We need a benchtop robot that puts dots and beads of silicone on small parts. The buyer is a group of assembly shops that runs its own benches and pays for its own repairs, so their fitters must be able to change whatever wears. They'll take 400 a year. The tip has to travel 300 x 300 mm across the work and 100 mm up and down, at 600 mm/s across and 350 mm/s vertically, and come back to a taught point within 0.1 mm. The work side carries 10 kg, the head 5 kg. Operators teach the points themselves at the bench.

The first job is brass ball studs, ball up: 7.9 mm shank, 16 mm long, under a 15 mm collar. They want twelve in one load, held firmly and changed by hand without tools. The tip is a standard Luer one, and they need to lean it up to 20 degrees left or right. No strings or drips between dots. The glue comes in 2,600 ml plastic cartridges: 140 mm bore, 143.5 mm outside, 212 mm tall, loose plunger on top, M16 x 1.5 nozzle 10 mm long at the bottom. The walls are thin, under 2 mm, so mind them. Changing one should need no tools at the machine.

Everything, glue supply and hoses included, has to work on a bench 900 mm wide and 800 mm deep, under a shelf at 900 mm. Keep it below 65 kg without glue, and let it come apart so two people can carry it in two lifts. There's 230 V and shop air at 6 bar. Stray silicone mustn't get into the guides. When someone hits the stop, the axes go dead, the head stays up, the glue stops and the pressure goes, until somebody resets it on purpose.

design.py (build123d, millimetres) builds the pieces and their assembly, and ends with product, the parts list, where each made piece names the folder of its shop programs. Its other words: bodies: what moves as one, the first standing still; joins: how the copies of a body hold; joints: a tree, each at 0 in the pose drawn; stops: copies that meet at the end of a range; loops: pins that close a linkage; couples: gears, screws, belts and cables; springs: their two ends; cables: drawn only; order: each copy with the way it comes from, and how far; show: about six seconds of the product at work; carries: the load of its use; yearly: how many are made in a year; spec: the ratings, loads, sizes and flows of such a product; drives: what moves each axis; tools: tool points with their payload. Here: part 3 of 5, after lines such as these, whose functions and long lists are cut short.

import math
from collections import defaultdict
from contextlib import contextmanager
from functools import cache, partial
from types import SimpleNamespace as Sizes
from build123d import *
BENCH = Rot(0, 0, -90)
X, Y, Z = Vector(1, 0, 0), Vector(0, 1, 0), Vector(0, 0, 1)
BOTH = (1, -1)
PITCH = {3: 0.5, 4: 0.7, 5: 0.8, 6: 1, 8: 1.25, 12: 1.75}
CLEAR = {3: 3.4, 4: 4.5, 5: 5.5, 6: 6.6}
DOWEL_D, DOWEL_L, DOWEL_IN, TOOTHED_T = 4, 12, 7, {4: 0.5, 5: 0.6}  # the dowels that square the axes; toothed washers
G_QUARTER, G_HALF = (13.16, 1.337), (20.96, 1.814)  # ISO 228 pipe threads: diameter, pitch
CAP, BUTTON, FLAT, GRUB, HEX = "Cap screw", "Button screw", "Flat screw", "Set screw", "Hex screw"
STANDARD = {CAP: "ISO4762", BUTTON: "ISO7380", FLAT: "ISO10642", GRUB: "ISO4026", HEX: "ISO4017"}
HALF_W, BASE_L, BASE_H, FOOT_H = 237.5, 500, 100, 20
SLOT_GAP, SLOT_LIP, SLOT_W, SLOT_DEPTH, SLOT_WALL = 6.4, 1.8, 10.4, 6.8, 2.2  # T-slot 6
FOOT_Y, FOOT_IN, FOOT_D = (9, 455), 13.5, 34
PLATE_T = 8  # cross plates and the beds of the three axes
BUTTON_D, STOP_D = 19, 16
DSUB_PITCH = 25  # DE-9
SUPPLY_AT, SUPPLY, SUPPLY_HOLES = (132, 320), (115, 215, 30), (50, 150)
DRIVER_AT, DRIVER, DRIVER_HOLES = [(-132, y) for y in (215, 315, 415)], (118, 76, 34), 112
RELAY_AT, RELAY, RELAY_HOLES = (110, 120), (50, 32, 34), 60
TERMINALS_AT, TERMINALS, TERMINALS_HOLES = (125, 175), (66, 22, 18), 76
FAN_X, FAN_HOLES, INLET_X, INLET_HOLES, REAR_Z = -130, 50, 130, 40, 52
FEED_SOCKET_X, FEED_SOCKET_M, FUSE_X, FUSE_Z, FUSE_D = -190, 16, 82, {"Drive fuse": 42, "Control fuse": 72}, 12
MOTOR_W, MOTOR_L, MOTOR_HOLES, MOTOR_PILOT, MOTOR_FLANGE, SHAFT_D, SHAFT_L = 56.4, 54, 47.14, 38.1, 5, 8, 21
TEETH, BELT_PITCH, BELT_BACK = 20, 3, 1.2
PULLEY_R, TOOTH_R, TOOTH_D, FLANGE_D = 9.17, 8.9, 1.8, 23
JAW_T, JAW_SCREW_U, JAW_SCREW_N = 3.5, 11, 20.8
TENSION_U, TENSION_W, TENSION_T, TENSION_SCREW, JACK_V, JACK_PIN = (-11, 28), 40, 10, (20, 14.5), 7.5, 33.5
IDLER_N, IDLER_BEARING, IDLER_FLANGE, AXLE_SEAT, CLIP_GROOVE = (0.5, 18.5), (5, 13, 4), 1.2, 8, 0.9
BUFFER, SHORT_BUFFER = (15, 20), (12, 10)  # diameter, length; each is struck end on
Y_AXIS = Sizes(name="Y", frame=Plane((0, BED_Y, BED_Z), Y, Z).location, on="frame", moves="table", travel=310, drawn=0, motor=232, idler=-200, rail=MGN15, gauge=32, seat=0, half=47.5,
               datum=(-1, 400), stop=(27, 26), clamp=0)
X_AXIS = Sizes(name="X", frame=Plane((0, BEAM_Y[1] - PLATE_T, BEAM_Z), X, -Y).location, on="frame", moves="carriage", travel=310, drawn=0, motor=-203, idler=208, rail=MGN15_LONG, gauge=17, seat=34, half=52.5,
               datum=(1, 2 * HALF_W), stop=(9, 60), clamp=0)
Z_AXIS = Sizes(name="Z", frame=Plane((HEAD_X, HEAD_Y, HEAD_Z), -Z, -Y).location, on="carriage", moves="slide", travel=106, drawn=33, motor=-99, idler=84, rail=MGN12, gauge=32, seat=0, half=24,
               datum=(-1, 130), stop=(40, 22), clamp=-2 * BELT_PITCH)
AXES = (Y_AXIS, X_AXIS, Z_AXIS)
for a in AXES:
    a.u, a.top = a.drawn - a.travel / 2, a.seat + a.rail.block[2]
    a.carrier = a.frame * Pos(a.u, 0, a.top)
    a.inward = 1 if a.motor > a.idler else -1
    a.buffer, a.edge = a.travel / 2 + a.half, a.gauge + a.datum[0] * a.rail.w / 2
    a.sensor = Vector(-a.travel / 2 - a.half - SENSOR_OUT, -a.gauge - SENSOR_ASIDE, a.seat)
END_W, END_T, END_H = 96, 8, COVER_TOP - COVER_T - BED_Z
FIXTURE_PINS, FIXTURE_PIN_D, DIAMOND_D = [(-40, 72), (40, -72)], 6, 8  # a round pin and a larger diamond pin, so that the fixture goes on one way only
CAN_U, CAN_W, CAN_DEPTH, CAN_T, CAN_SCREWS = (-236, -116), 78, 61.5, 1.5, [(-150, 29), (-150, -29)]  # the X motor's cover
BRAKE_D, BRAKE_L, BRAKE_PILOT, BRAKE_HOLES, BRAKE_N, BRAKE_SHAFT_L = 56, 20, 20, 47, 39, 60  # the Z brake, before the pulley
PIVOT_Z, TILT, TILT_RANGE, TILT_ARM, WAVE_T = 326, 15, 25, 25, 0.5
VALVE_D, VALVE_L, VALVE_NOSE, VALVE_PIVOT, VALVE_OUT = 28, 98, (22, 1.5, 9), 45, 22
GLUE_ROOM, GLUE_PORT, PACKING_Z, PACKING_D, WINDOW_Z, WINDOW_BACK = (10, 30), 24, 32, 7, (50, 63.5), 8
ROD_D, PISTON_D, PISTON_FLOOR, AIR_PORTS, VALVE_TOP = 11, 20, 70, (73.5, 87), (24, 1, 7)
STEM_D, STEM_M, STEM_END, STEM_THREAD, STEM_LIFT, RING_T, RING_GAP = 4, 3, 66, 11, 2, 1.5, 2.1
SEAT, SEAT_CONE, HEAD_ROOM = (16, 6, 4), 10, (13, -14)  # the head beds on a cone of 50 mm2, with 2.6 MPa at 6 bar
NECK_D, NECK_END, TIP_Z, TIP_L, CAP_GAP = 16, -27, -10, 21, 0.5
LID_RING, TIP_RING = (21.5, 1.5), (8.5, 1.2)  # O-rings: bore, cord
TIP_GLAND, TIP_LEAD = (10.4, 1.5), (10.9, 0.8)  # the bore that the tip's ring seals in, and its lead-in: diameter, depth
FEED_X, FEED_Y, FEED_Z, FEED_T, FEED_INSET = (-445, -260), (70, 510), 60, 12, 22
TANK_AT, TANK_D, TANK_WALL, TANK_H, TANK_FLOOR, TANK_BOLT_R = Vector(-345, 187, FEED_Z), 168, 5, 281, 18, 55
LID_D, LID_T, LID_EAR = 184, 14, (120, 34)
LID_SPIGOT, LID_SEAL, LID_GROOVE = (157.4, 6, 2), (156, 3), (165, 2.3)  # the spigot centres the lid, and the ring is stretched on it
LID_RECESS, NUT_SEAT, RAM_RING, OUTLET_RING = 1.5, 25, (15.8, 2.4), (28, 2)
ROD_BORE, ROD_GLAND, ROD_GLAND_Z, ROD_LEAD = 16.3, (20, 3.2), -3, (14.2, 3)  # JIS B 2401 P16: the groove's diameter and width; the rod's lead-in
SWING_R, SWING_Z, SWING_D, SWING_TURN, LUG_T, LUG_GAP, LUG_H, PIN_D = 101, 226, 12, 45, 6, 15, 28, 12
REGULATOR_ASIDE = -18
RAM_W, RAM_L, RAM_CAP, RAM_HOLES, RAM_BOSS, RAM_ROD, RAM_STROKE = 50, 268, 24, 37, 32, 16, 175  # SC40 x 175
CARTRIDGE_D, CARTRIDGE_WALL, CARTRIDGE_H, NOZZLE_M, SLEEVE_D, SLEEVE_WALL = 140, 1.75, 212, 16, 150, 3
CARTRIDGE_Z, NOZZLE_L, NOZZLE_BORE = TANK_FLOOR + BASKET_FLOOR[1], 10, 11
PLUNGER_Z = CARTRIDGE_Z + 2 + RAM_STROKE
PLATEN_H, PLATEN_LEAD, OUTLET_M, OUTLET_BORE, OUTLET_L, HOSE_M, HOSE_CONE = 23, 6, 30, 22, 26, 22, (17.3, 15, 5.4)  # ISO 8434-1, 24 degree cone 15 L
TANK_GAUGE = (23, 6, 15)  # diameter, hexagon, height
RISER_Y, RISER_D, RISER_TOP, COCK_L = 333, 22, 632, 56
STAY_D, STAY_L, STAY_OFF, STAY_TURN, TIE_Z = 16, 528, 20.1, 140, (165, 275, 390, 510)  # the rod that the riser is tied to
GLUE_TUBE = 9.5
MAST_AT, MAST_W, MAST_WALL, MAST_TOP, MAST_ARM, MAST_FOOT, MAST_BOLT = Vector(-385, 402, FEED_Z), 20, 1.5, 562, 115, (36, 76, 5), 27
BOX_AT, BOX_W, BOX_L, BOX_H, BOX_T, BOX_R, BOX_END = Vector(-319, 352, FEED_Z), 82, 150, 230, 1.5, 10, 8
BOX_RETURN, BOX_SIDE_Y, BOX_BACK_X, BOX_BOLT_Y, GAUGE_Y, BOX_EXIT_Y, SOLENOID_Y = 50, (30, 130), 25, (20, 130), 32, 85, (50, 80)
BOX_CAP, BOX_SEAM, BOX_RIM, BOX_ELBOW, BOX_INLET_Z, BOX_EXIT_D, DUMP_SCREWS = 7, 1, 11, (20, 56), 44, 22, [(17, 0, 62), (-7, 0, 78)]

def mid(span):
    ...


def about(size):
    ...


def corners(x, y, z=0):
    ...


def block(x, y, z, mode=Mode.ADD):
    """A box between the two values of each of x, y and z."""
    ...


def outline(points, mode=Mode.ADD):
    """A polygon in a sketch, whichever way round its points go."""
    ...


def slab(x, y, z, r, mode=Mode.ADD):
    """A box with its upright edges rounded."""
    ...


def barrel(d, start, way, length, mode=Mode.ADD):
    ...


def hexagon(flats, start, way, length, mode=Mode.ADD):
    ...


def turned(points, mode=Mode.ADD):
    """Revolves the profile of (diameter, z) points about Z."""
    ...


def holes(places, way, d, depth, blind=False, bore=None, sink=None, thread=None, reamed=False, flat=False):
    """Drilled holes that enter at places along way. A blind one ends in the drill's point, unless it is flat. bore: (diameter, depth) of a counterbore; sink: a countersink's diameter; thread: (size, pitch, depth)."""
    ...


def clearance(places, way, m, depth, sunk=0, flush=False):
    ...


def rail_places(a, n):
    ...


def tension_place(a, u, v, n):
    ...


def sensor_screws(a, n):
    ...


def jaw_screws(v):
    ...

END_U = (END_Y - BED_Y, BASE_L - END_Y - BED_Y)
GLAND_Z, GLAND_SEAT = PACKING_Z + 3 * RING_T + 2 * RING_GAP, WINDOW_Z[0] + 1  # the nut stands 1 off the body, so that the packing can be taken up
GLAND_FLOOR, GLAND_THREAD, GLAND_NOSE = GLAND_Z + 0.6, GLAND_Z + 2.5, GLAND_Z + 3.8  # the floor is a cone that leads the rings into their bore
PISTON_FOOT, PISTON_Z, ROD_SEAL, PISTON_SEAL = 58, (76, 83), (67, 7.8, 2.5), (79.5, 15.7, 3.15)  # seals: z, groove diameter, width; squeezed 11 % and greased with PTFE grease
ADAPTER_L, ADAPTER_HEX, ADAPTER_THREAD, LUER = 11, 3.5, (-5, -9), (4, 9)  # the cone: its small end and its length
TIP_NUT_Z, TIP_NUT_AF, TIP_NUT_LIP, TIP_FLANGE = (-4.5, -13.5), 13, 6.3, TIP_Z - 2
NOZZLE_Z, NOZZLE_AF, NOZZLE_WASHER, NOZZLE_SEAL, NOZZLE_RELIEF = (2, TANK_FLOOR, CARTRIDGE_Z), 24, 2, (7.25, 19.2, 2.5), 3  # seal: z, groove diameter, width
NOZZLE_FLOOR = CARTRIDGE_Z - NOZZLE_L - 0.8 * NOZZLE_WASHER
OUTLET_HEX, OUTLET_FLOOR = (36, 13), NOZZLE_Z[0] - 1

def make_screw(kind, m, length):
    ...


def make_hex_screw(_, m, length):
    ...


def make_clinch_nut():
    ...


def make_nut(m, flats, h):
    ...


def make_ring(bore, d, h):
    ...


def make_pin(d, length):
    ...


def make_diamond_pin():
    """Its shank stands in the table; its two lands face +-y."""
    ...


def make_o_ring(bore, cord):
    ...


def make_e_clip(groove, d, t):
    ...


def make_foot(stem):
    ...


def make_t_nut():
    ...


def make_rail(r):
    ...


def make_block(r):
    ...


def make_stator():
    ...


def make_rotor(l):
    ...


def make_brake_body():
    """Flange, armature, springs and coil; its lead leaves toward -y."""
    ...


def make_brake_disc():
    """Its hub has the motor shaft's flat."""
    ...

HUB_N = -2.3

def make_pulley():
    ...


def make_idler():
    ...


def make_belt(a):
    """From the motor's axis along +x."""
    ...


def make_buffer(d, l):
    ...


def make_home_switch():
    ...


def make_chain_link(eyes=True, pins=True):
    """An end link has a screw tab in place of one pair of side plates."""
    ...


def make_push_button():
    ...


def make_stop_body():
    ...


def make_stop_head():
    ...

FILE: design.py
def make_rocker():
    with BuildPart() as part:
        block(about(21), about(15), (0, 2))
        block(about(19), about(12.7), (-11, 0))
        block(about(7.8), about(4.8), (-17.1, -11))
        with BuildSketch(Plane.XZ):
            outline([(-8.3, 2), (8.3, 2), (8.3, 5.1), (0, 3.1), (-8.3, 3.1)])
        extrude(amount=5, both=True)
    return part.part


def make_dsub_socket():
    """Behind the panel, whose inside is z = 0."""
    with BuildPart() as part:
        slab(about(31), about(12.5), (-3, 0), 1)
        slab(about(16.4), about(8), (0, 6), 2)
        slab(about(19), about(10.5), (-9, -3), 2)
        holes([(x, 0, 0) for x in about(DSUB_PITCH)], -Z, 3, 3)
    return part.part


def make_pillar(length):
    with BuildPart() as part:
        hexagon(7, (0, 0, 0), Z, length)
        barrel(4, (0, 0, 0), -Z, 7)
        barrel(4, (0, 0, length), -Z, min(9, length - 3), Mode.SUBTRACT)
    return part.part


def make_tube_plug():
    with BuildPart() as part:
        slab(about(MAST_W), about(MAST_W), (0, 3), 2)
        slab(about(MAST_W - 2 * MAST_WALL + 0.06), about(MAST_W - 2 * MAST_WALL + 0.06), (-11, 0), 1)
    return part.part


def make_jack_post():
    with BuildPart() as part:
        hexagon(5, (0, 0, 0), Z, 4.5)
        barrel(3, (0, 0, 0), -Z, 5.5)
        barrel(3, (0, 0, 1), Z, 4, Mode.SUBTRACT)
    return part.part


PLUG_L = 33


def make_dsub_plug():
    """Its face lies on the socket's posts, z = 0; its two thumb screws are drawn with it."""
    with BuildPart() as part:
        with BuildSketch(Plane.XZ):
            outline([(-16.5, 0), (16.5, 0), (16.5, 13), (9, 16), (7, 26), (-7, 26), (-9, 16), (-16.5, 13)])
        extrude(amount=7.5, both=True)
        barrel(10, (0, 0, 26), Z, PLUG_L - 26)
        slab(about(18), about(9.6), (-4, 0), 2.5)
        slab(about(16.5), about(8.1), (-4, 0), 2, Mode.SUBTRACT)
        for x in about(DSUB_PITCH):
            barrel(6, (x, 0, 13), Z, 12)
            barrel(3, (x, 0, 0), -Z, 3)
    return part.part


PENDANT_L, PENDANT_H, PENDANT_SCREEN = 200, 26, (128, 186)


def make_pendant():
    with BuildPart() as part:
        with BuildSketch() as plan:
            half = [(40, 0), (40, 105), (46, 122), (46, PENDANT_L)]
            outline(half + [(-x, y) for x, y in half[::-1]])
            fillet(plan.vertices(), 10)
        extrude(amount=PENDANT_H)
        fillet(part.edges().group_by(Axis.Z)[-1], 3)
        block(about(74), PENDANT_SCREEN, (PENDANT_H - 1, PENDANT_H), Mode.SUBTRACT)
        with BuildSketch(Plane.XY.offset(PENDANT_H)):
            with Locations((0, 62)), GridLocations(13, 14, 5, 7):
                Rectangle(10, 10)
        extrude(amount=0.8)
        block(about(20), (0, 5), (7.5, 18.5), Mode.SUBTRACT)
        holes([(x, 0, PENDANT_H / 2) for x in about(DSUB_PITCH)], Y, 3, 5)
    return part.part


def make_pendant_screen():
    with BuildPart() as part:
        block(about(74), PENDANT_SCREEN, (PENDANT_H - 1, PENDANT_H))
    return part.part


def make_supply():
    w, l, h = SUPPLY
    with BuildPart() as part:
        block(about(w), about(l), (0, h))
        block(about(w - 16), (l / 2 - 14, l / 2), (16, h), Mode.SUBTRACT)
        with Locations((0, l / 2 - 7, 17)), GridLocations(9.5, 0, 9, 1):
            Cylinder(3, 2)
        turned([(20, h - 1), (56, h - 1), (56, h), (20, h)], Mode.SUBTRACT)
        holes(corners(*SUPPLY_HOLES), Z, 4, 5)
    return part.part


def make_flanged(size, apart, plug):
    """A driver, relay or terminal strip: a case on a flange with two holes, its terminals toward +y."""
    w, l, h = size
    with BuildPart() as part:
        block(about(apart + 8), about(l), (0, 3))
        block(about(min(w, apart - 9)), about(l), (3, h))
        block(about(plug), (l / 2, l / 2 + 8), (6, 16))
        holes([(x, 0, 0) for x in about(apart)], Z, CLEAR[4], 3)
    return part.part


def make_fan():
    with BuildPart() as part:
        slab(about(60), about(60), (0, 15), 4)
        turned([(26, 0), (57, 0), (57, 13), (26, 13)], Mode.SUBTRACT)
        with BuildSketch(Plane.XY.offset(13)):
            Circle(28.5)
            Circle(13, mode=Mode.SUBTRACT)
            for turn in (0, 90):
                Rectangle(60, 3, rotation=turn, mode=Mode.SUBTRACT)
        extrude(amount=2, mode=Mode.SUBTRACT)
        with Locations((0, 0, 6.5)), PolarLocations(19.5, 7):
            Box(15, 13, 1, rotation=(35, 0, 0))
        holes(corners(FAN_HOLES, FAN_HOLES), Z, CLEAR[4], 15)
    return part.part


def make_mains_inlet():
    with BuildPart() as part:
        slab(about(50), about(35), (0, 3), 6)
        slab(about(27), about(31), (-20, 0), 3)
        slab(about(24.5), (-3, 13.5), (-14, 3), 2, Mode.SUBTRACT)
        for x in (-7, 0, 7):
            block((x - 1, x + 1), (3, 7), (-27, -2))
        holes([(x, 0, 0) for x in about(INLET_HOLES)], Z, CLEAR[3], 3)
    return part.part


def make_feed_socket():
    with BuildPart() as part:
        turned([(0, -12), (FEED_SOCKET_M, -12), (FEED_SOCKET_M, 0), (15, 0), (15, 12), (0, 12)])
        hexagon(18, (0, 0, 0), Z, 4)
        barrel(12, (0, 0, 12), -Z, 8, Mode.SUBTRACT)
    return part.part


FEED_PLUG_Z = (5, 52)


def make_feed_plug():
    """In its socket's frame."""
    nose, tail = FEED_PLUG_Z
    with BuildPart() as part:
        turned([(0, nose), (12, nose), (12, 12), (15, 12), (15, 22), (13, 22), (13, tail - 10), (8, tail), (0, tail)])
    return part.part


def make_fuse_holder():
    with BuildPart() as part:
        turned([(0, -28), (FUSE_D, -28), (FUSE_D, 0), (15, 0), (15, 3), (11, 3), (11, 10), (0, 10)])
        block(about(1.2), about(11), (8.5, 10), Mode.SUBTRACT)
        for x in (-3, 3):
            block((x - 0.4, x + 0.4), (-1.4, 1.4), (-34, -28))
    return part.part


def make_bush(d, t):
    """Snaps into a hole d wide through a wall t thick."""
    with BuildPart() as part:
        turned([(d - 1.4, 0.8), (d + 2, 0.8), (d + 2, 0), (d, 0), (d, -t), (d + 0.6, -t), (d - 0.4, -t - 1.2), (d - 1.4, -t - 1.2)])
    return part.part


def make_thumb_screw(m, length, d, h):
    with BuildPart() as part:
        turned([(0, -length), (m - 0.8, -length), (m, 0.4 - length), (m, 0), (d, 0), (d, h - 1), (d - 2, h), (0, h)])
    return part.part


def make_elbow(m, stem, d, reach, rise, bore):
    """A push-in elbow: its thread points to -z, its tube leaves along +x."""
    with BuildPart() as part:
        barrel(m, (0, 0, 0), -Z, stem)
        hexagon(d, (0, 0, 0), Z, 3)
        barrel(d - 0.5, (0, 0, 3), Z, reach + d / 2 - 3)
        barrel(d - 1, (0, 0, reach), X, rise)
        barrel(d, (rise - 2, 0, reach), X, 2)
        barrel(bore, (0, 0, -stem), Z, stem + reach + bore / 2, Mode.SUBTRACT)
        barrel(bore - 0.2, (0, 0, reach), X, rise, Mode.SUBTRACT)
    return part.part


def make_speed_control():
    """An air elbow with a needle valve, which stands toward +y."""
    with BuildPart() as part:
        add(make_elbow(*AIR_ELBOW))
        barrel(9, (0, 3, AIR_ELBOW[3]), Y, 16)
        barrel(3, (0, 10, AIR_ELBOW[3]), Y, 9, Mode.SUBTRACT)
    return part.part


def make_speed_knob():
    with BuildPart() as part:
        barrel(3, (0, 10, AIR_ELBOW[3]), Y, 16)
        hexagon(6, (0, 19, AIR_ELBOW[3]), Y, 2)
        barrel(7, (0, 26, AIR_ELBOW[3]), Y, 6)
    return part.part


def make_tube_stud():
    with BuildPart() as part:
        turned([(0, -6), (10, -6), (10, 8), (12, 8), (12, 16), (0, 16)])
        hexagon(14, (0, 0, 0), Z, 9)
        barrel(4, (0, 0, -6), Z, 22, Mode.SUBTRACT)
    return part.part


def make_tip():
    with BuildPart() as part:
        turned([(4.4, -1), (7.5, -1), (7.5, -2), (6, -2), (5.4, -10), (1.3, -13), (1.3, -TIP_L), (0.9, -TIP_L), (0.9, -12.5), (3.92, -9)])
    return part.part


def make_wing_nut():
    with BuildPart() as part:
        with BuildSketch(Plane.XZ):
            for s in BOTH:
                outline([(s * 9, 3), (s * 28, 16), (s * 12, 23), (s * 8, 15)])
                with Locations((s * 20, 21)):
                    Circle(10)
        extrude(amount=2.4, both=True)
        turned([(0, 0), (24, 0), (19, 15.6), (0, 15.6)])
        barrel(SWING_D, (0, 0, 0), Z, 32, Mode.SUBTRACT)
    return part.part


SWING_L = 95


def make_eye_bolt():
    with BuildPart() as part:
        barrel(25, (0, -7, 0), Y, 14)
        barrel(SWING_D, (0, 0, 0), Z, SWING_L)
        barrel(PIN_D + 0.04, (0, -7, 0), Y, 14, Mode.SUBTRACT)
    return part.part


PIN_GRIP = LUG_GAP + 2 * LUG_T + 0.3


def make_clevis_pin():
    d = PIN_D - 0.05
    with BuildPart() as part:
        turned([(0, 3), (16, 3), (16, 0), (d, 0), (d, -PIN_GRIP), (9, -PIN_GRIP), (9, -PIN_GRIP - 1.15), (d, -PIN_GRIP - 1.15), (d, -PIN_GRIP - 3.7), (0, -PIN_GRIP - 3.7)])
    return part.part


def make_ram_barrel():
    with BuildPart() as part:
        with BuildSketch(Plane.XY.offset(RAM_CAP)):
            RectangleRounded(43, 43, 9)
            with PolarLocations(26.7, 4, 45):
                Rectangle(2, 4, mode=Mode.SUBTRACT)  # a groove down each corner
            Circle(20, mode=Mode.SUBTRACT)
        extrude(amount=RAM_L - 2 * RAM_CAP)
    return part.part


def make_ram_cap(front):
    """Its port faces +x."""
    with BuildPart() as part:
        slab(about(RAM_W), about(RAM_W), (0, RAM_CAP), 3)
        holes([(RAM_W / 2, 0, RAM_CAP / 2)], -X, G_QUARTER[0], 13)
        holes([(14, 0, RAM_CAP * front)], -Z if front else Z, 4, RAM_CAP / 2)
        if front:
            turned([(0, 0), (RAM_BOSS, 0), (RAM_BOSS, 1 - LID_T), (RAM_BOSS - 2, -LID_T), (0, -LID_T)])
            barrel(RAM_ROD + 0.1, (0, 0, RAM_CAP), -Z, RAM_CAP + LID_T, Mode.SUBTRACT)
            holes(corners(RAM_HOLES, RAM_HOLES), Z, 6, 14)
    return part.part


PLATEN_Z = PLUNGER_Z + 3
ROD_FOOT = PLATEN_Z + 2 - TANK_H - LID_T


def make_ram_rod():
    head, shoulder, (tip, lead) = RAM_CAP + RAM_STROKE, ROD_FOOT + PLATEN_H - 2, ROD_LEAD
    with BuildPart() as part:
        turned([(0, ROD_FOOT), (12, ROD_FOOT), (12, shoulder), (tip, shoulder), (RAM_ROD, shoulder + lead), (RAM_ROD, head), (39.9, head), (39.9, head + 22), (20, head + 22), (20, RAM_L - RAM_CAP), (0, RAM_L - RAM_CAP)])
    return part.part


def make_ram_regulator():
    """Screwed into the cylinder's port along -z; its knob stands toward -x."""
    with BuildPart() as part:
        barrel(G_QUARTER[0], (0, 0, 0), -Z, 8)
        block((-12, 12), (REGULATOR_ASIDE - 12, 12), (0, 26))
        barrel(18, (-12, REGULATOR_ASIDE, 14), -X, 3)
        barrel(32, (-15, REGULATOR_ASIDE, 14), -X, 20)
        for y in (0, REGULATOR_ASIDE - 5):
            barrel(11, (12, y, 14), X, 12)
    return part.part


def make_cartridge():
    d, t = CARTRIDGE_D, CARTRIDGE_WALL
    with BuildPart() as part:
        turned([(NOZZLE_BORE, -NOZZLE_L), (NOZZLE_M, -NOZZLE_L), (NOZZLE_M, 0), (d + 2 * t, 0), (d + 2 * t, CARTRIDGE_H), (d, CARTRIDGE_H), (d, 2), (NOZZLE_BORE, 2)])
    return part.part


def make_plunger():
    d = CARTRIDGE_D - 0.1
    with BuildPart() as part:
        turned([(0, 0), (d, 0), (d, 24), (d - 5.9, 24), (d - 5.9, 3), (0, 3)])
    return part.part


HOSE_LOW, FERRULE_L, HOSE_END, CONE_SEAL_Z = 13, 40, (-2, 11), 2.5


def make_riser():
    """A swivel elbow under the tank's outlet, a pipe, a second elbow, and the hose up to the ball valve. Its origin is on the tank's axis at the bench."""
    far, nut, ferrule, (mouth, throat, deep) = RISER_Y - TANK_AT.Y, FEED_Z - OUTLET_L, RISER_D + 2, HOSE_CONE
    shoulder, end = (RISER_TOP + z for z in HOSE_END)
    with BuildPart() as part:
        barrel(18, (0, 0, HOSE_LOW), Y, far)
        barrel(ferrule, (0, 0, 3), Z, nut - 6)
        hexagon(27, (0, 0, nut - 4), Z, 13)
        for d, low, high in ((ferrule, 3, FEED_Z), (RISER_D, FEED_Z, shoulder), (ferrule, RISER_TOP - FERRULE_L, shoulder), (G_HALF[0], shoulder, end)):
            barrel(d, (0, far, low), Z, high - low)
        barrel(HOSE_M, (0, 0, nut - 1), Z, 10, Mode.SUBTRACT)
        turned([(0, nut - 1), (mouth, nut - 1), (mouth, nut), (throat, nut + deep), (0, nut + deep)])  # the sealing cone, with the groove of its ring
        turned([(13, nut + CONE_SEAL_Z - 1.3), (mouth, nut + CONE_SEAL_Z - 1.3), (mouth, nut + CONE_SEAL_Z + 1.3), (13, nut + CONE_SEAL_Z + 1.3)], Mode.SUBTRACT)
        barrel(12, (0, 0, HOSE_LOW), Y, far, Mode.SUBTRACT)
        barrel(12.5, (0, far, 6), Z, end, Mode.SUBTRACT)
        turned([(0, 6), (14, 6), (14, nut - 6), (10, nut - 4), (10, nut + deep), (0, nut + deep)], Mode.SUBTRACT)
    return part.part


def make_riser_tie():
    """Round the riser at the origin and its stay along +x."""
    slant = math.acos((RISER_D - STAY_D) / 2 / STAY_OFF)
    with BuildPart() as part:
        with BuildSketch():
            for more, mode in ((1, Mode.ADD), (0, Mode.SUBTRACT)):
                ends = (0, RISER_D / 2 + more), (STAY_OFF, STAY_D / 2 + more)
                for x, r in ends:
                    with Locations((x, 0)):
                        Circle(r, mode=mode)
                outline([(x + r * math.cos(slant), s * r * math.sin(slant)) for s in BOTH for x, r in ends[::s]], mode)
        extrude(amount=3.5)
    return part.part


def make_mast_tie():
    """Round the gallows' arm at the origin and the glue tube toward -x."""
    w = MAST_W / 2
    with BuildPart() as part:
        slab((-w - GLUE_TUBE - 1.5, w + 1), (-w - 1, w + 1), (0, 3.5), 3)
        slab((-w - GLUE_TUBE - 0.5, w), (-w, w), (0, 3.5), 2, Mode.SUBTRACT)
    return part.part


COCK_Z = 26


def make_cock_body():
    with BuildPart() as part:
        turned([(0, 0), (26, 0), (26, 12), (30, 15), (30, 38), (26, 41), (26, COCK_L), (0, COCK_L)])
        for z in (0, COCK_L - 11):
            hexagon(26.5, (0, 0, z), Z, 11)
        barrel(14, (0, 0, COCK_Z), X, 20)
        turned([(0, 0), (G_HALF[0], 0), (G_HALF[0], 13), (12, 13), (12, COCK_L - 13), (G_HALF[0], COCK_L - 13), (G_HALF[0], COCK_L), (0, COCK_L)], Mode.SUBTRACT)
        with Locations((0, 0, COCK_Z)):
            Sphere(10.03, mode=Mode.SUBTRACT)
        barrel(7.1, (0, 0, COCK_Z), X, 20, Mode.SUBTRACT)
    return part.part


def make_cock_ball():
    """Ball, spindle and lever, shut."""
    with BuildPart() as part:
        Sphere(10)
        barrel(7, (0, 0, 0), X, 27)
        barrel(11, (0, -11, 0), Y, 22, Mode.SUBTRACT)
        block((20.5, 22.5), (-8, 103), (-6, 6))
        barrel(11, (22.5, 0, 0), X, 4)
    return part.part


def make_cock_grip():
    with BuildPart() as part:
        block((19.5, 23.5), (24, 105), (-7, 7))
        block((20.52, 22.48), (24, 103), (-5.98, 5.98), Mode.SUBTRACT)
    return part.part


def make_tube_union():
    with BuildPart() as part:
        turned([(0, -11), (G_HALF[0], -11), (G_HALF[0], 0), (14, 0), (14, 20), (0, 20)])
        hexagon(22, (0, 0, 0), Z, 5)
        hexagon(17, (0, 0, 8), Z, 11)
        barrel(8, (0, 0, -11), Z, 31, Mode.SUBTRACT)
    return part.part


def make_screw_in(m, stem, flats, d, h):
    """A gauge, relief valve or bleed valve on its threaded stem."""
    with BuildPart() as part:
        barrel(m, (0, 0, 0), -Z, stem)
        hexagon(flats, (0, 0, 0), Z, 3)
        turned([(0, 3), (d, 3), (d, h - 1), (d - 2, h), (d - 5, h), (d - 5, h - 1), (0, h - 1)])
    return part.part


def make_tank_gauge():
    """Its stem is at its back and its dial looks up, so it clears elbow and wing nut at whatever angle its thread ends."""
    d, neck, h = TANK_GAUGE
    with BuildPart() as part:
        barrel(10, (0, 0, 0), -Z, 8)
        hexagon(12, (0, 0, 0), Z, neck)
        turned([(0, neck), (d, neck), (d, h), (d - 3, h), (d - 3, h - 1), (0, h - 1)])
        with BuildSketch(Plane.XY.offset(h - 1)):
            with PolarLocations(d / 2 - 4, 11, -45, 270, endpoint=True):
                Rectangle(3, 0.6)
        extrude(amount=-0.3, mode=Mode.SUBTRACT)
    return part.part


def make_air_filter():
    """Its neck passes through the panel, z < 0; the bowl with its drain hangs toward +y, and the coupling points to -x."""
    with BuildPart() as part:
        turned([(0, -10), (BUTTON_D, -10), (BUTTON_D, 0), (26, 0), (26, 8), (0, 8)])
        block(about(40), about(30), (8, 48))
        for d, start, way, length in ((34, (0, 15, 28), Y, 60), (10, (0, 75, 28), Y, 12), (13, (-20, 0, 28), -X, 28)):
            barrel(d, start, way, length)
    return part.part


def make_dump_valve():
    """In the air box's frame, on the inside of its front."""
    with BuildPart() as part:
        block((-13, 23), (BOX_T, BOX_T + 22), (57, 83))
        block((-6, 16), (BOX_T + 1, BOX_T + 22), (83, 113))
        holes([Vector(p) + Y * BOX_T for p in DUMP_SCREWS], Y, 3, 7)
    return part.part


def make_panel_valve(w, l):
    """Its body lies behind the panel, z < 0; its threaded neck and knob pass through."""
    with BuildPart() as part:
        block(about(w), about(w), (-l, 0))
        turned([(0, 0), (BUTTON_D, 0), (BUTTON_D, 9), (12, 9), (12, 12), (17, 12), (17, 30), (0, 30)])
    return part.part


def make_solenoid_valve():
    with BuildPart() as part:
        block(about(27), (32, 95), (0, 18))
        block(about(22), (95, 123), (0, 30))
        clearance([(0, y, 0) for y in SOLENOID_Y], Z, 3, 18)
    return part.part


# ---------------------------------------------------------------- pieces

AL, PROFILE, STEEL, TURNING = "aluminium 6061-T6", "aluminium 6063-T6", "steel DC01", "stainless steel 303"
SILVER, WHITE, GOLD, BLACK, BLUE = "#dfe2e2 anodised", "#f1f1ef paint", "#c4821c anodised", "black plastic", "#24389c plastic"
SHAPES, PIECES = {}, {}


def thread(male, d, pitch, start, end):
    return {"male": male, "d": d, "pitch": pitch, "from": list(start), "to": list(end)}


def along_z(male, d, pitch, z0, z1):
    return thread(male, d, pitch, (0, 0, z0), (0, 0, z1))


def nuts_at(places, way, m, depth):
    return [thread(False, m, PITCH[m], p, Vector(p) + way * depth) for p in places]


def made(name, material, finish, **more):
    folder = name.lower().replace(" ", "_")
    SHAPES[name], PIECES[name] = globals()["make_" + folder], {"folder": folder, "material": material, "finish": finish, **more}


def bought(name, sold_as, shape, *sizes, **more):
    SHAPES[name], PIECES[name] = partial(shape, *sizes), {"bought": sold_as, **more}


for name in ("Side profile", "Side profile left", "Nose", "Y bed", "Column", "Column left", "Beam", "Beam strip"):
    made(name, PROFILE, SILVER)

for name in ("Front plate", "Rear plate", "Cover post", "Saddle", "Table", "Carriage", "Clamp spacer", "Z plate", "Z slide", "Belt clamp", "Clamp jaw", "Tension block", "Brake mount", "Stop block", "Box floor", "Box top", "Feed bracket"):
    made(name, AL, SILVER)
for name in ("Nose cap", "Tool plate", "Valve holder"):
    made(name, AL, GOLD)
for name in ("Motor cover", "Belt guard", "Hood", "Hood side", "Hood top", "Box case", "Box back"):
    made(name, STEEL, WHITE)
for name in ("Tank shell", "Tank floor", "Tank lug", "Mast post", "Mast arm", "Mast foot"):
    made(name, "mild steel S235", WHITE)
for name in ("Top strip", "Side strip"):
    made(name, "PVC", BLACK)
for name in ("Deck panel", "Column liner"):
    made(name, "aluminium 5052-H32", SILVER)
for name in ("Y cover", "Home flag", "Chain bracket"):
    made(name, "stainless steel 304", "stainless steel")
for name in ("Post", "Idler spacer"):
    made(name, TURNING, "stainless steel")
for name in ("Valve seat", "Packing ring"):
    made(name, "PTFE", "white plastic")
for name in ("Feed plate", "Tank lid"):
    made(name, AL, WHITE)
made("Idler axle", "free-cutting steel 11SMnPb30", "blackened steel")
made("Riser stay", "mild steel S235", "zinc steel")
made("Floor tray", "galvanised steel DX51D", "zinc steel")
made("Motion board", "FR4", "green plastic")
made("Fixture plate", AL, "#1c1e1c anodised")
made("Workpiece", "brass C360", "brass")  # the customer's work, turned here as a sample
made("Balance spring", "spring steel", "steel")
made("Sleeve", AL, "aluminium")
made("Sleeve floor", AL, "aluminium")
made("Platen", AL, "aluminium")
made("Valve body", AL, "aluminium", threads=[along_z(True, *VALVE_NOSE[:2], 0, 6.5), along_z(False, *VALVE_TOP[:2], VALVE_L - 2.2, VALVE_L - VALVE_TOP[2]), along_z(False, 10, 1, WINDOW_Z[0], GLAND_THREAD)])
made("Valve cap", AL, "aluminium", threads=[along_z(False, *VALVE_NOSE[:2], VALVE_NOSE[2] - CAP_GAP, 0), along_z(False, 10, 1, NECK_END + TIP_GLAND[1], HEAD_ROOM[1])])
made("Valve lid", AL, GOLD, threads=[along_z(True, *VALVE_TOP[:2], -2, -6)])
made("Valve stem", TURNING, "stainless steel", threads=[along_z(True, STEM_M, PITCH[STEM_M], STEM_END, STEM_END - STEM_THREAD)])
made("Piston", TURNING, "stainless steel", threads=[along_z(False, STEM_M, PITCH[STEM_M], PISTON_FOOT, PISTON_FOOT + 10)])
made("Gland nut", "brass C360", "brass", threads=[along_z(True, 10, 1, GLAND_NOSE, GLAND_SEAT - 1.5)])
made("Tip adapter", "brass C360", "nickel", threads=[along_z(True, 10, 1, ADAPTER_L, 1.5), along_z(True, 10, 1, *ADAPTER_THREAD[::-1])])
made("Tip nut", "brass C360", "nickel", threads=[along_z(False, 10, 1, TIP_NUT_Z[0], TIP_FLANGE + 1.5)])
made("Outlet", TURNING, "stainless steel", threads=[along_z(True, OUTLET_M, 1.5, TANK_FLOOR - 1, 2.5), along_z(True, HOSE_M, 1.5, -OUTLET_L, -OUTLET_HEX[1] - 2.5)])
made("Nozzle adapter", TURNING, "stainless steel", threads=[along_z(False, NOZZLE_M, 1.5, NOZZLE_Z[2], NOZZLE_FLOOR + NOZZLE_RELIEF)])
PIECES["Tank floor"]["threads"] = [along_z(False, OUTLET_M, 1.5, 2.5, TANK_FLOOR)]

METAL, NYLON = {"material": "steel", "finish": "steel"}, {"material": "PA6", "finish": BLACK}
RAILS = {"Y": "Rail MGN15", "X": "Rail MGN15 long", "Z": "Rail MGN12"}
for a, rail_g, block_g in zip(AXES, (440, 453, 107), (59, 59, 54)):
    r, guide = a.rail, f"linear guide {a.rail.name}, rail cut to length, with blocks"
    bought(RAILS[a.name], guide, make_rail, r, grams=rail_g, **METAL)
    bought(f"Block {r.name}", guide, make_block, r, grams=block_g, threads=nuts_at(corners(*r.holes, r.block[2]), -Z, 3, r.deep), **METAL)
for a in AXES:
    bought(f"{a.name} belt", f"open-ended timing belt HTD 3M, 15 wide, steel cord, cut {2 * abs(a.idler - a.motor) + TEETH * BELT_PITCH} long", make_belt, a, material="TPU", finish="black rubber")
MOTOR = "stepper motor NEMA 23, 57 x 54, 1.2 N m, 24 V 2.8 A"
for mark, sold_as, shaft, rotor_g in (("", MOTOR, SHAFT_L, 180), (" Z", f"{MOTOR}, shaft {BRAKE_SHAFT_L} long", BRAKE_SHAFT_L, 195)):
    bought("Stator" + mark, sold_as, make_stator, grams=520, material="steel", finish="black paint")
    bought("Rotor" + mark, sold_as, make_rotor, shaft, grams=rotor_g, **METAL)
BRAKE = "spring-applied power-off brake 56 x 20, 1.3 N m, 24 V 7 W, bore 8"  # 136 N on the belt, against 59 N of slide and payload
bought("Brake body", BRAKE, make_brake_body, grams=270, material="steel", finish="zinc steel")
bought("Brake disc", BRAKE, make_brake_disc, grams=25, **METAL)
bought("Idler", "toothed idler pulley HTD 3M, 20 teeth, flanged, bored 13 for its bearings", make_idler, material="aluminium", finish="aluminium")
bought("Pulley", "timing pulley HTD 3M, 20 teeth, bore 8", make_pulley, material="aluminium", finish="aluminium",
       threads=[thread(False, 4, 0.7, Z * HUB_N + way * 11, Z * HUB_N + way * 4) for way in (X, Y)])
bought("Bearing inner", "BEARING 695", make_ring, 5, 7.6, 4)
bought("Bearing outer", "BEARING 695", make_ring, 7.7, 13, 4)
for name, size in (("Buffer", BUFFER), ("Short buffer", SHORT_BUFFER)):  # about 180 N/mm: the loaded table at full speed, 2.5 J, sinks in by 5.2
    bought(name, "polyurethane buffer {} x {}, 90 Shore A, with steel foot and M4 stud".format(*size), make_buffer, *size, material="TPU", finish="black rubber", threads=[along_z(True, 4, 0.7, 0, -6)])
bought("Home switch", "slotted optical sensor, 24 V 15 mA", make_home_switch, grams=3, **NYLON)
for name, ends in (("Chain link", (True, True)), ("Chain start", (False, True)), ("Chain end", (True, False))):
    bought(name, "cable drag chain 10 x 30, R28", make_chain_link, *ends, **NYLON)
for name, stem in (("Foot", FOOT_H + 10), ("Tall foot", FEED_Z - 1)):
    bought(name, f"levelling foot {FOOT_D}, M8 x {stem - 10}", make_foot, stem, material="steel", finish="chrome", threads=[along_z(True, 8, 1.25, 10, stem)])
bought("T nut", "T-slot nut M6, slot 6", make_t_nut, threads=[along_z(False, 6, 1, -0.5, -SLOT_LIP - 4.4)], **METAL)
for name, sold_as, sizes in (("Thin nut M3", "ISO4035 M3", (3, 5.5, 1.5)), ("Thin nut M4", "ISO4035 M4", (4, 7, 2)), ("Nut M4", "ISO4032 M4", (4, 7, 3.2)), ("Thin nut M8", "ISO4035 M8", (8, 13, 4))):
    bought(name, sold_as, make_nut, *sizes)
for m, flats in ((BUTTON_D, 22), (STOP_D, 19), (FUSE_D, 15)):
    bought(f"Panel nut M{m}", f"panel nut M{m} x 1", make_nut, m, flats, 3, threads=[along_z(False, m, 1, 0, 3)], **METAL)
bought("Washer M4", "ISO7089 M4", make_ring, 4.3, 9, 0.8)
bought("Washer M6", "ISO7089 M6", make_ring, 6.4, 12, 1.6)
bought("Tube plug", "ribbed plug for square tube 20 x 20", make_tube_plug, material="LDPE", finish="white plastic")
bought("Wave washer M5", "DIN137 M5", make_ring, 5.3, 11, WAVE_T)
bought("Toothed lock washer", "toothed lock washer DIN 6798 A 4.3", make_ring, 4.3, 8, TOOTHED_T[4], **METAL)
bought("Toothed lock washer M5", "toothed lock washer DIN 6798 A 5.3", make_ring, 5.3, 10, TOOTHED_T[5], **METAL)
bought("Earth lug", "ring terminal M4", make_ring, 4.3, 8, 0.8, material="copper", finish="tin")
bought("Clinch nut", "CLINCH M4", make_clinch_nut)
bought("Bonded washer", "steel washer M6 with a bonded NBR lip", make_ring, 6.1, 11, 1, **METAL)
bought("Standoff", "STANDOFF M3x8", make_ring, 3, 4.2, 8)
PILLARS = {"Pillar": CAN_DEPTH - CAN_T, "X buffer spacer": HALF_W - X_AXIS.buffer - BUFFER[1], "Y buffer spacer": END_U[1] - END_T / 2 - Y_AXIS.buffer - BUFFER[1]}
for name, length in PILLARS.items():
    bought(name, f"hexagon spacer M4 x {length:g}, male and female", make_pillar, length, threads=[along_z(True, 4, 0.7, 0, -7), along_z(False, 4, 0.7, length, max(length - 9, 3))], **METAL)
bought("Earth stud", "STUD M4x12", make_pin, 4, 12)
for d, length in ((DOWEL_D, DOWEL_L), (DOWEL_D, 24), (5, 16), (FIXTURE_PIN_D, 14)):
    bought(f"Dowel {d}x{length}", f"ISO2338 {d}x{length}", make_pin, d, length, finish="blackened steel")
bought("Diamond pin", f"diamond locating pin, hardened and ground, head {DIAMOND_D} g6, shank {FIXTURE_PIN_D} m6", make_diamond_pin, material="steel", finish="blackened steel")
bought("Axle clip", "DIN6799 4", make_e_clip, 4, 9, 0.7)
bought("Pin clip", "DIN6799 9", make_e_clip, 9, 18.5, 1.1)
for name, sizes in (("Stem seal", (4, 1.8)), ("Rod seal", (7.5, 1.8)), ("Piston seal", (15.6, 2.4)), ("Cap seal", LID_RING), ("Tip seal", TIP_RING), ("Lid seal", LID_SEAL), ("Ram seal", RAM_RING),
                    ("Outlet seal", OUTLET_RING), ("Nozzle seal", (19, 1.8)), ("Cone seal", (12.5, 2))):
    bought(name, "ORING {}x{}".format(*sizes), make_o_ring, *sizes)
for name, material, finish, sizes in (("Nozzle washer", "rubber FKM", "black rubber", (NOZZLE_BORE, 15, NOZZLE_WASHER)), ("Cock washer", "PTFE", "white plastic", (12, 18.5, 2))):
    bought(name, "flat sealing washer {} x {} x {}, {}".format(*sizes, material), make_ring, *sizes, material=material, finish=finish)
bought("Push button", "push button 19 mm, stainless, two NO contacts, 24 V 2 A", make_push_button, grams=20, material="stainless steel", finish="stainless steel", threads=[along_z(True, BUTTON_D, 1, 0, -18)])
STOP = "emergency stop switch 16 mm, two NC contacts, 24 V 3 A"
bought("Stop body", STOP, make_stop_body, grams=14, material="PC", finish="#ecd21c plastic", threads=[along_z(True, STOP_D, 1, 0, -22)])
bought("Stop head", STOP, make_stop_head, grams=6, material="PC", finish="#dc1430 plastic")
bought("Power switch", "SWITCH rocker", make_rocker, finish="#a01018 plastic")
bought("Pendant socket", "D-sub socket DE-9", make_dsub_socket, grams=8, threads=nuts_at([(x, 0, 0) for x in about(DSUB_PITCH)], -Z, 3, 3), **METAL)
bought("Jack post", "D-sub jack post M3", make_jack_post, threads=[along_z(True, 3, 0.5, 0, -5.5), along_z(False, 3, 0.5, 4.5, 1)], **METAL)
bought("Pendant plug", "D-sub plug DE-9, moulded, with thumb screws", make_dsub_plug, grams=20, material="PVC", finish=BLUE,
       threads=[thread(True, 3, 0.5, (x, 0, 0), (x, 0, -3)) for x in about(DSUB_PITCH)])
FERRITE_L = 28
bought("Ferrite", "ferrite core, moulded on the pendant's lead", make_ring, 4.6, 17, FERRITE_L, material="ferrite", grams=25, finish=BLACK)
PENDANT = "teach pendant with display, 5 V 1 W"
bought("Pendant", PENDANT, make_pendant, grams=330, material="ABS", finish="#e2dfc8 plastic", threads=nuts_at([(x, 0, PENDANT_H / 2) for x in about(DSUB_PITCH)], Y, 3, 5))
bought("Pendant screen", PENDANT, make_pendant_screen, grams=20, material="acrylic", finish="#9a9a96 plastic")
bought("Power supply", "power supply LRS-350-24, 230 V to 24 V 350 W", make_supply, grams=760, material="aluminium", finish="aluminium", threads=nuts_at(corners(*SUPPLY_HOLES), Z, 4, 5))
bought("Stepper driver", "stepper driver DM542, 24 V 4.2 A", make_flanged, DRIVER, DRIVER_HOLES, 96, grams=280, **NYLON)
bought("Stop relay", "power relay, coil 24 V 2 W with varistor, two NO contacts of 25 A", make_flanged, RELAY, RELAY_HOLES, 48, grams=90, **NYLON)
bought("Terminal strip", "terminal strip, six ways, 25 A", make_flanged, TERMINALS, TERMINALS_HOLES, 60, grams=45, **NYLON)
for name, amps in zip(FUSE_Z, (10, 2)):
    bought(name, f"panel fuse holder with fuse 5 x 20, slow, {amps} A", make_fuse_holder, grams=8, threads=[along_z(True, FUSE_D, 1, 0, -14)], **NYLON)
bought("Fan", "fan 60 x 15, 24 V 2 W", make_fan, grams=40, **NYLON)
bought("Mains inlet", "mains inlet IEC C14 with fuse 230 V 4 A", make_mains_inlet, grams=20, **NYLON)
bought("Feed socket", "panel socket M12, three pins, 4 A, thread M16 x 1.5", make_feed_socket, grams=15, material="brass", finish="nickel",
       threads=[along_z(True, FEED_SOCKET_M, 1.5, 0, -12), along_z(False, 12, 1, 12, 4)])
bought("Feed plug", "plug M12, three pins, 4 A, moulded on its lead", make_feed_plug, grams=15, threads=[along_z(True, 12, 1, FEED_PLUG_Z[0], 12)], **NYLON)
for name, colour in (("Red knob", "#c81e3c plastic"), ("Blue knob", "#1e5a96 plastic")):
    bought(name, "thumb screw M4 x 6, plastic head", make_thumb_screw, 4, 6, 11, 4, material="steel", finish=colour, threads=[along_z(True, 4, 0.7, 0, -6)])
bought("Holder screw", "knurled screw M3 x 14", make_thumb_screw, 3, 14, 6, 4, material="steel", finish="blackened steel", threads=[along_z(True, 3, 0.5, 0, -14)])
AIR_ELBOW, GLUE_ELBOW, TOP_ELBOW = (5, 3, 10, 10, 15, 2.5), (10, 6, 13, 12, 20, 6), (10, 12, 12, 14, 16, 4.2)
bought("Air elbow", "push-in elbow M5 with sealing ring, tube 4", make_elbow, *AIR_ELBOW, grams=5, material="PBT", finish=BLUE, threads=[along_z(True, 5, 0.8, 0, -3)])
SPEED, NEEDLE = "flow control valve M5 with sealing ring, meter out, tube 4", [(0, y, AIR_ELBOW[3]) for y in (10, 19)]
bought("Speed control", SPEED, make_speed_control, grams=7, material="PBT", finish=BLUE, threads=[along_z(True, 5, 0.8, 0, -3), thread(False, 3, 0.5, *NEEDLE[::-1])])
bought("Speed knob", SPEED, make_speed_knob, material="brass", finish="brass", threads=[thread(True, 3, 0.5, *NEEDLE)])
bought("Box elbow", "push-in bulkhead elbow M10 x 1, tube 4", make_elbow, *TOP_ELBOW, grams=8, threads=[along_z(True, 10, 1, 0, -12)], **NYLON)
COUPLING_L = 36
bought("Tube coupling", "push-in coupling, tube 6", make_ring, 6.1, 13, COUPLING_L, grams=8, **NYLON)
bought("Tube elbow", "tube elbow M10 x 1 taper, sealant coated, tube 3/8 inch", make_elbow, *GLUE_ELBOW, material="brass", finish="nickel", threads=[along_z(True, 10, 1, 0, -6)])
bought("Ram elbow", "push-in elbow G1/4 with sealing ring, tube 6", make_elbow, G_QUARTER[0], 8, 15, *GLUE_ELBOW[3:], material="brass", finish="nickel", threads=[along_z(True, *G_QUARTER, 0, -8)])
bought("Tube stud", "push-in stud M10 x 1 taper, sealant coated, tube 6", make_tube_stud, material="brass", finish="brass", threads=[along_z(True, 10, 1, 0, -6)])
bought("Tip", "dispensing tip 18 G, Luer lock", make_tip, material="PP", finish="#e6e8f0 plastic")
bought("Wing nut", "DIN315 M12", make_wing_nut, finish="stainless steel")
bought("Eye bolt", "eye bolt DIN 444 M12 x 95", make_eye_bolt, material="stainless steel", finish="stainless steel", threads=[along_z(True, SWING_D, 1.75, SWING_L, 50)])
bought("Clevis pin", "clevis pin 12 x 31, grooved", make_clevis_pin, **METAL)
RAM = f"air cylinder SC40 x 175, extended type, reach {-ROD_FOOT} from the face when retracted"  # the rod is longer than the plain type's
bought("Ram barrel", RAM, make_ram_barrel, grams=380, material="aluminium", finish="aluminium")
RAM_PORT = thread(False, *G_QUARTER, (RAM_W / 2, 0, RAM_CAP / 2), (RAM_W / 2 - 9, 0, RAM_CAP / 2))
bought("Ram foot", RAM, make_ram_cap, True, grams=150, material="aluminium", finish="#26302c paint", threads=[RAM_PORT, *nuts_at(corners(RAM_HOLES, RAM_HOLES), Z, 6, 14)])
bought("Ram head", RAM, make_ram_cap, False, grams=130, material="aluminium", finish="#26302c paint", threads=[RAM_PORT])
bought("Ram rod", RAM, make_ram_rod, grams=540, threads=[along_z(True, 12, 1.25, ROD_FOOT, ROD_FOOT + PLATEN_H - 2)], **METAL)
bought("Ram regulator", "miniature air regulator G1/4 with return flow, 0 to 7 bar", make_ram_regulator, grams=60, threads=[along_z(True, *G_QUARTER, 0, -8)], **NYLON)
CARTRIDGE = "silicone cartridge 2600 ml with plunger"
bought("Cartridge", CARTRIDGE, make_cartridge, material="HDPE", finish="white plastic", threads=[along_z(True, NOZZLE_M, 1.5, 0, -NOZZLE_L)])
bought("Plunger", CARTRIDGE, make_plunger, material="HDPE", finish="white plastic")
bought("Riser hose", "braided PTFE hose DN12, 24 degree cone 15 L with swivel nut to G1/2, with two steel elbows and a pipe, 100 bar", make_riser, grams=560, material="stainless steel", finish="#9aa09c paint",
       threads=[along_z(False, HOSE_M, 1.5, FEED_Z - OUTLET_L + 9, FEED_Z - OUTLET_L - 1), thread(True, *G_HALF, *((0, RISER_Y - TANK_AT.Y, RISER_TOP + z) for z in HOSE_END))])
for name, shape in (("Riser tie", make_riser_tie), ("Mast tie", make_mast_tie)):
    bought(name, "cable tie 3.5 x 150", shape, material="PA6", finish="white plastic", flexible=True)
bought("Tube tie", "cable tie 2.5 x 100", make_ring, GLUE_TUBE, GLUE_TUBE + 2, 2.5, material="PA6", finish="white plastic", flexible=True)
COCK = "ball valve G1/2, brass, 40 bar"
bought("Cock body", COCK, make_cock_body, material="brass", finish="brass", threads=[along_z(False, *G_HALF, 0, 13), along_z(False, *G_HALF, COCK_L, COCK_L - 13)])
bought("Cock ball", COCK, make_cock_ball, material="stainless steel", finish="chrome")
bought("Cock grip", COCK, make_cock_grip, material="PVC", finish="#8c9cc8 plastic")
bought("Tube union", "compression union G1/2 with sealing ring, tube 3/8 inch", make_tube_union, material="brass", finish="nickel", threads=[along_z(True, *G_HALF, 0, -11)])
for name, sold_as, d, h in (("Relief valve", "relief valve M10 x 1 taper, sealant coated, 8 bar", 12, 18), ("Bleed valve", "bleed valve M10 x 1 taper, sealant coated, with thumb wheel", 13, 20)):
    bought(name, sold_as, make_screw_in, 10, 8, 14, d, h, material="brass", finish="brass", threads=[along_z(True, 10, 1, 0, -8)])
bought("Tank gauge", "miniature pressure gauge 23, 0 to 10 bar, M10 x 1 taper at the back, sealant coated", make_tank_gauge, grams=20, material="steel", finish="chrome", threads=[along_z(True, 10, 1, 0, -8)])
bought("Gauge", "pressure gauge 40, 0 to 10 bar", make_screw_in, 10, 12, 12, 40, 11, grams=50, material="steel", finish="chrome", threads=[along_z(True, 10, 1, 0, -12)])
bought("Air regulator", "air regulator, 0 to 7 bar", make_panel_valve, 40, 60, grams=180, threads=[along_z(True, BUTTON_D, 1, 0, 9)], **NYLON)
bought("Hand valve", "hand valve 5/3, centre open", make_panel_valve, 30, 50, grams=120, threads=[along_z(True, BUTTON_D, 1, 0, 9)], **NYLON)
bought("Air filter", "air filter 5 micron with bowl, drain and quick coupling for shop air, on a bulkhead neck", make_air_filter, grams=160, material="aluminium", finish="aluminium",
       threads=[along_z(True, BUTTON_D, 1, 0, -10)])
bought("Dump valve", "solenoid valve 3/2, normally closed and venting, 24 V 3 W", make_dump_valve, grams=100, material="aluminium", finish="aluminium",
       threads=nuts_at([Vector(p) + Y * BOX_T for p in DUMP_SCREWS], Y, 3, 7))
bought("Solenoid valve", "solenoid valve 5/2, 24 V 3 W", make_solenoid_valve, grams=120, material="aluminium", finish="aluminium")


# ---------------------------------------------------------------- every copy, in the order of assembly

AT, BODIES, JOINS, JOINTS, COUPLES, STOPS, DRIVES, STEPS = defaultdict(list), defaultdict(list), [], [], [], [], [], [[]]
HERE = Location()


def on(point, z=Z, x=None):
    return Plane(point, x_dir=x, z_dir=z).location


def spot(point, frame=HERE):
    return [round(v, 3) for v in (BENCH * frame * Pos(point)).position]


def aim(way, frame=HERE):
    return [round(v, 4) for v in (BENCH * frame * Pos(way)).position - (BENCH * frame).position]


def copy(piece, place, frame=HERE, body="frame"):
    AT[piece].append(BENCH * frame * (place if isinstance(place, Location) else Pos(place)))
    BODIES[body].append(f"{piece}-{len(AT[piece])}")
    return BODIES[body][-1]


def step(names, way=None, travel=700, frame=HERE, path=(), **how):
    """One step of the order; way: the side that the copies come from."""
    if way is not None:
        how.update({"from": aim(way, frame), "travel": travel})
    if path:
        how["path"] = [aim(move, frame) for move in path]
    STEPS[-1].append({"put": names, **how})
    return names


def fit(piece, places, way=None, frame=HERE, body="frame", travel=700, **how):
    return step([copy(piece, place, frame, body) for place in places], way, travel, frame, **how)


def screw(kind, m, length, heads, way, frame=HERE, body="frame", travel=700):
    """Screws whose heads bear at heads, driven along way."""
    piece = f"{kind} M{m}x{length}"
    bought(piece, f"{STANDARD[kind]} M{m}x{length}", make_hex_screw if kind == HEX else make_screw, kind, m, length, finish="blackened steel")
    return fit(piece, [on(p, -way) for p in heads], -way, frame, body, travel)


@contextmanager
def group(name, way=None, frame=HERE, **how):
    STEPS.append([])
    yield
    steps = STEPS.pop()
    STEPS[-1].append({"group": name, "steps": steps})
    step(["@" + name], way, frame=frame, **how)


def join(names, to, how):
    JOINS.extend([name, to, how] for name in names)


def joint(name, kind, base, moves, at, axis, frame=HERE, **more):
    JOINTS.append({"name": name, "type": kind, "on": base, "moves": moves, "at": spot(at, frame), "axis": aim(axis, frame), **more})


def bush(d, t, at, out, wall, frame=HERE, body="frame"):
    piece = f"Grommet {d}x{t}"
    bought(piece, f"rubber grommet for a hole of {d} in a wall of {t}", make_bush, d, t, material="rubber", finish="black rubber")
    join(fit(piece, [on(at, out)], out, frame, body, travel=t + 3), wall, "snap")


def bond(place, frame):
    """A toothed washer that bites through the anodising, and an earth lug on it."""
    for piece, z in (("Toothed lock washer", 0), ("Earth lug", TOOTHED_T[4])):
        fit(piece, [(0, 0, z)], Z, frame * place, travel=12)


def bonding_screws(kind, m, length, seats, way, frame):
    """Screws on toothed washers, which earth the pieces that they join; tapped holes are masked for anodising."""
    fit("Toothed lock washer" + " M5" * (m == 5), [on(p, -way) for p in seats], -way, frame)
    screw(kind, m, length, [Vector(p) - way * TOOTHED_T[m] for p in seats], way, frame)


def dowels(mouths, out, seat, frame, body="frame"):
    """Pressed into the piece seat; they stand out of it along out."""
    join(fit(f"Dowel {DOWEL_D}x{DOWEL_L}", [on(Vector(p) - out * DOWEL_IN, out) for p in mouths], out, frame, body), seat, "press")


def buffer_on(place, spacer=None):
    if spacer:
        fit(spacer, [HERE], Z, place)
    return fit("Buffer", [(0, 0, PILLARS.get(spacer, 0))], Z, place)[0]


def end_stops(a, carrier, buffers):
    """buffers: at home, and at the far end."""
    STOPS.extend({"joint": a.name.lower(), "at": at, "between": [carrier, buffer]} for at, buffer in zip((-a.drawn, a.travel - a.drawn), buffers))


def feet(piece, places, under, frame=HERE):
    for x, y in places:
        with group(f"{piece.lower()} {len(AT[piece]) + 1}", -Z, travel=40):
            fit(piece, [(x, y, 0)])
            fit("Thin nut M8", [(x, y, under - 4)], Z)


def build_drive(a, bed):
    """Rails, motor, idler, clamp, belt, blocks and home switch of one axis, on its bed. The first rail lies against its rib; the second is set parallel from it with a gauge bar."""
    f, r, fixed, rotor, idler, mark = a.frame, a.rail, a.on, f"{a.name} rotor", f"{a.name} idler", " Z" * (a is Z_AXIS)
    join(fit("Dowel 5x16", [tension_place(a, JACK_PIN, JACK_V, -16)], -Z, f, fixed), bed, "press")
    fit(RAILS[a.name], [(0, s * a.gauge, a.seat) for s in BOTH], Z, f, fixed)
    screw(CAP, 3, r.screw, rail_places(a, r.h - r.sunk), -Z, f, fixed)
    m = f * Pos(a.motor, 0, 0) * Rot(0, 0, 180 * (a.inward > 0))
    with group(f"{a.name} motor", -Z, f):
        motor = step([copy("Stator" + mark, Pos(0, 0, -PLATE_T) * Rot(0, 0, -90 * (a is Z_AXIS)), m, fixed), copy("Rotor" + mark, (0, 0, -PLATE_T), m, rotor)])
        pulley, = fit("Pulley", [HERE], Z, m, rotor)
        screw(GRUB, 4, 6, [(SHAFT_D / 2 + 5.5, 0, HUB_N)], -X, m, rotor)
        screw(GRUB, 4, 6, [(0, SHAFT_D / 2 + 6, HUB_N)], -Y, m, rotor)
    screw(CAP, 4, 12, corners(MOTOR_HOLES, MOTOR_HOLES, -PLATE_T - MOTOR_FLANGE), Z, m, fixed)
    t = f * Pos(a.idler, 0, 0) * Rot(0, 0, 180 * (a.inward < 0))
    with group(f"{a.name} tensioner", -Z, f):
        holder, = fit("Tension block", [(0, 0, -PLATE_T)], None, t, fixed)
        screw(GRUB, 4, 16, [(JACK_PIN - 2.5 - 16, JACK_V, -PLATE_T - TENSION_T / 2)], X, t, fixed)
        join(fit("Idler axle", [HERE], Z, t, fixed), holder, "press")
        with group(f"{a.name} idler", Z, t):
            wheel, = fit("Idler", [HERE], None, t, idler)
            for n, way in ((IDLER_N[0], -Z), (IDLER_N[1] - IDLER_BEARING[2], Z)):
                rings = step([copy("Bearing inner", (0, 0, n), t, fixed), copy("Bearing outer", (0, 0, n), t, idler)], way, frame=t)
                join(rings[1:], wheel, "press")
                if way == -Z:
                    fit("Idler spacer", [HERE], Z, t, fixed)
        fit("Axle clip", [(0, 0, IDLER_N[1])], -X, t, fixed)
    heads = [Vector(TENSION_SCREW[0], s * TENSION_SCREW[1], -PLATE_T - TENSION_T - 0.8) for s in BOTH]
    fit("Washer M4", heads, -Z, t, fixed)
    screw(HEX, 4, 16, heads, Z, t, fixed)  # a spanner reaches these from the side
    c = f * Pos(a.u + a.clamp, 0, 0)
    with group(f"{a.name} clamp", None, c, path=[-5.5 * Y, 200 * Z]):
        clamp, = fit("Belt clamp", [HERE], None, c, a.moves)
        fit("Clamp jaw", [(0, PULLEY_R + BELT_BACK, 0)], Y, c, a.moves)
        screw(FLAT, 3, 12, jaw_screws(PULLEY_R + BELT_BACK + JAW_T), -Y, c, a.moves)
    belt, = fit(f"{a.name} belt", [HERE], None, m, fixed, in_place="threaded")  # round both wheels; then its ends are pushed into the clamp, and the jaw is drawn tight
    for u in r.blocks[::-1]:
        fit(f"Block {r.name}", [(a.u + u, s * a.gauge, a.seat) for s in BOTH], -X, f, a.moves)
    fit("Home switch", [a.sensor], Z, f, fixed)
    screw(BUTTON, 3, 6, sensor_screws(a, 2), -Z, f, fixed)
    name, ends = a.name.lower(), (-a.drawn, a.travel - a.drawn)
    joint(name, "slide", fixed, a.moves, (a.u, a.gauge, a.seat + r.h), X, f, range=list(ends))
    joint(rotor, "hinge", fixed, rotor, (0, 0, HUB_N), Z, m)
    joint(idler, "hinge", fixed, idler, (0, 0, mid(IDLER_N)), Z, t)
    COUPLES.append({"follows": rotor, "drive": name, "ratio": -360 / (TEETH * BELT_PITCH), "between": [pulley, clamp], "belt": belt})
    COUPLES.append({"follows": idler, "drive": rotor, "between": [wheel, pulley], "belt": belt})
    DRIVES.append({"joint": name, "by": motor, "rated": 84, "peak": 125, **({"speed": 350, "brake": True} if a is Z_AXIS else {"speed": 600})})  # 0.8 and 1.2 N m on a pitch radius of 9.55
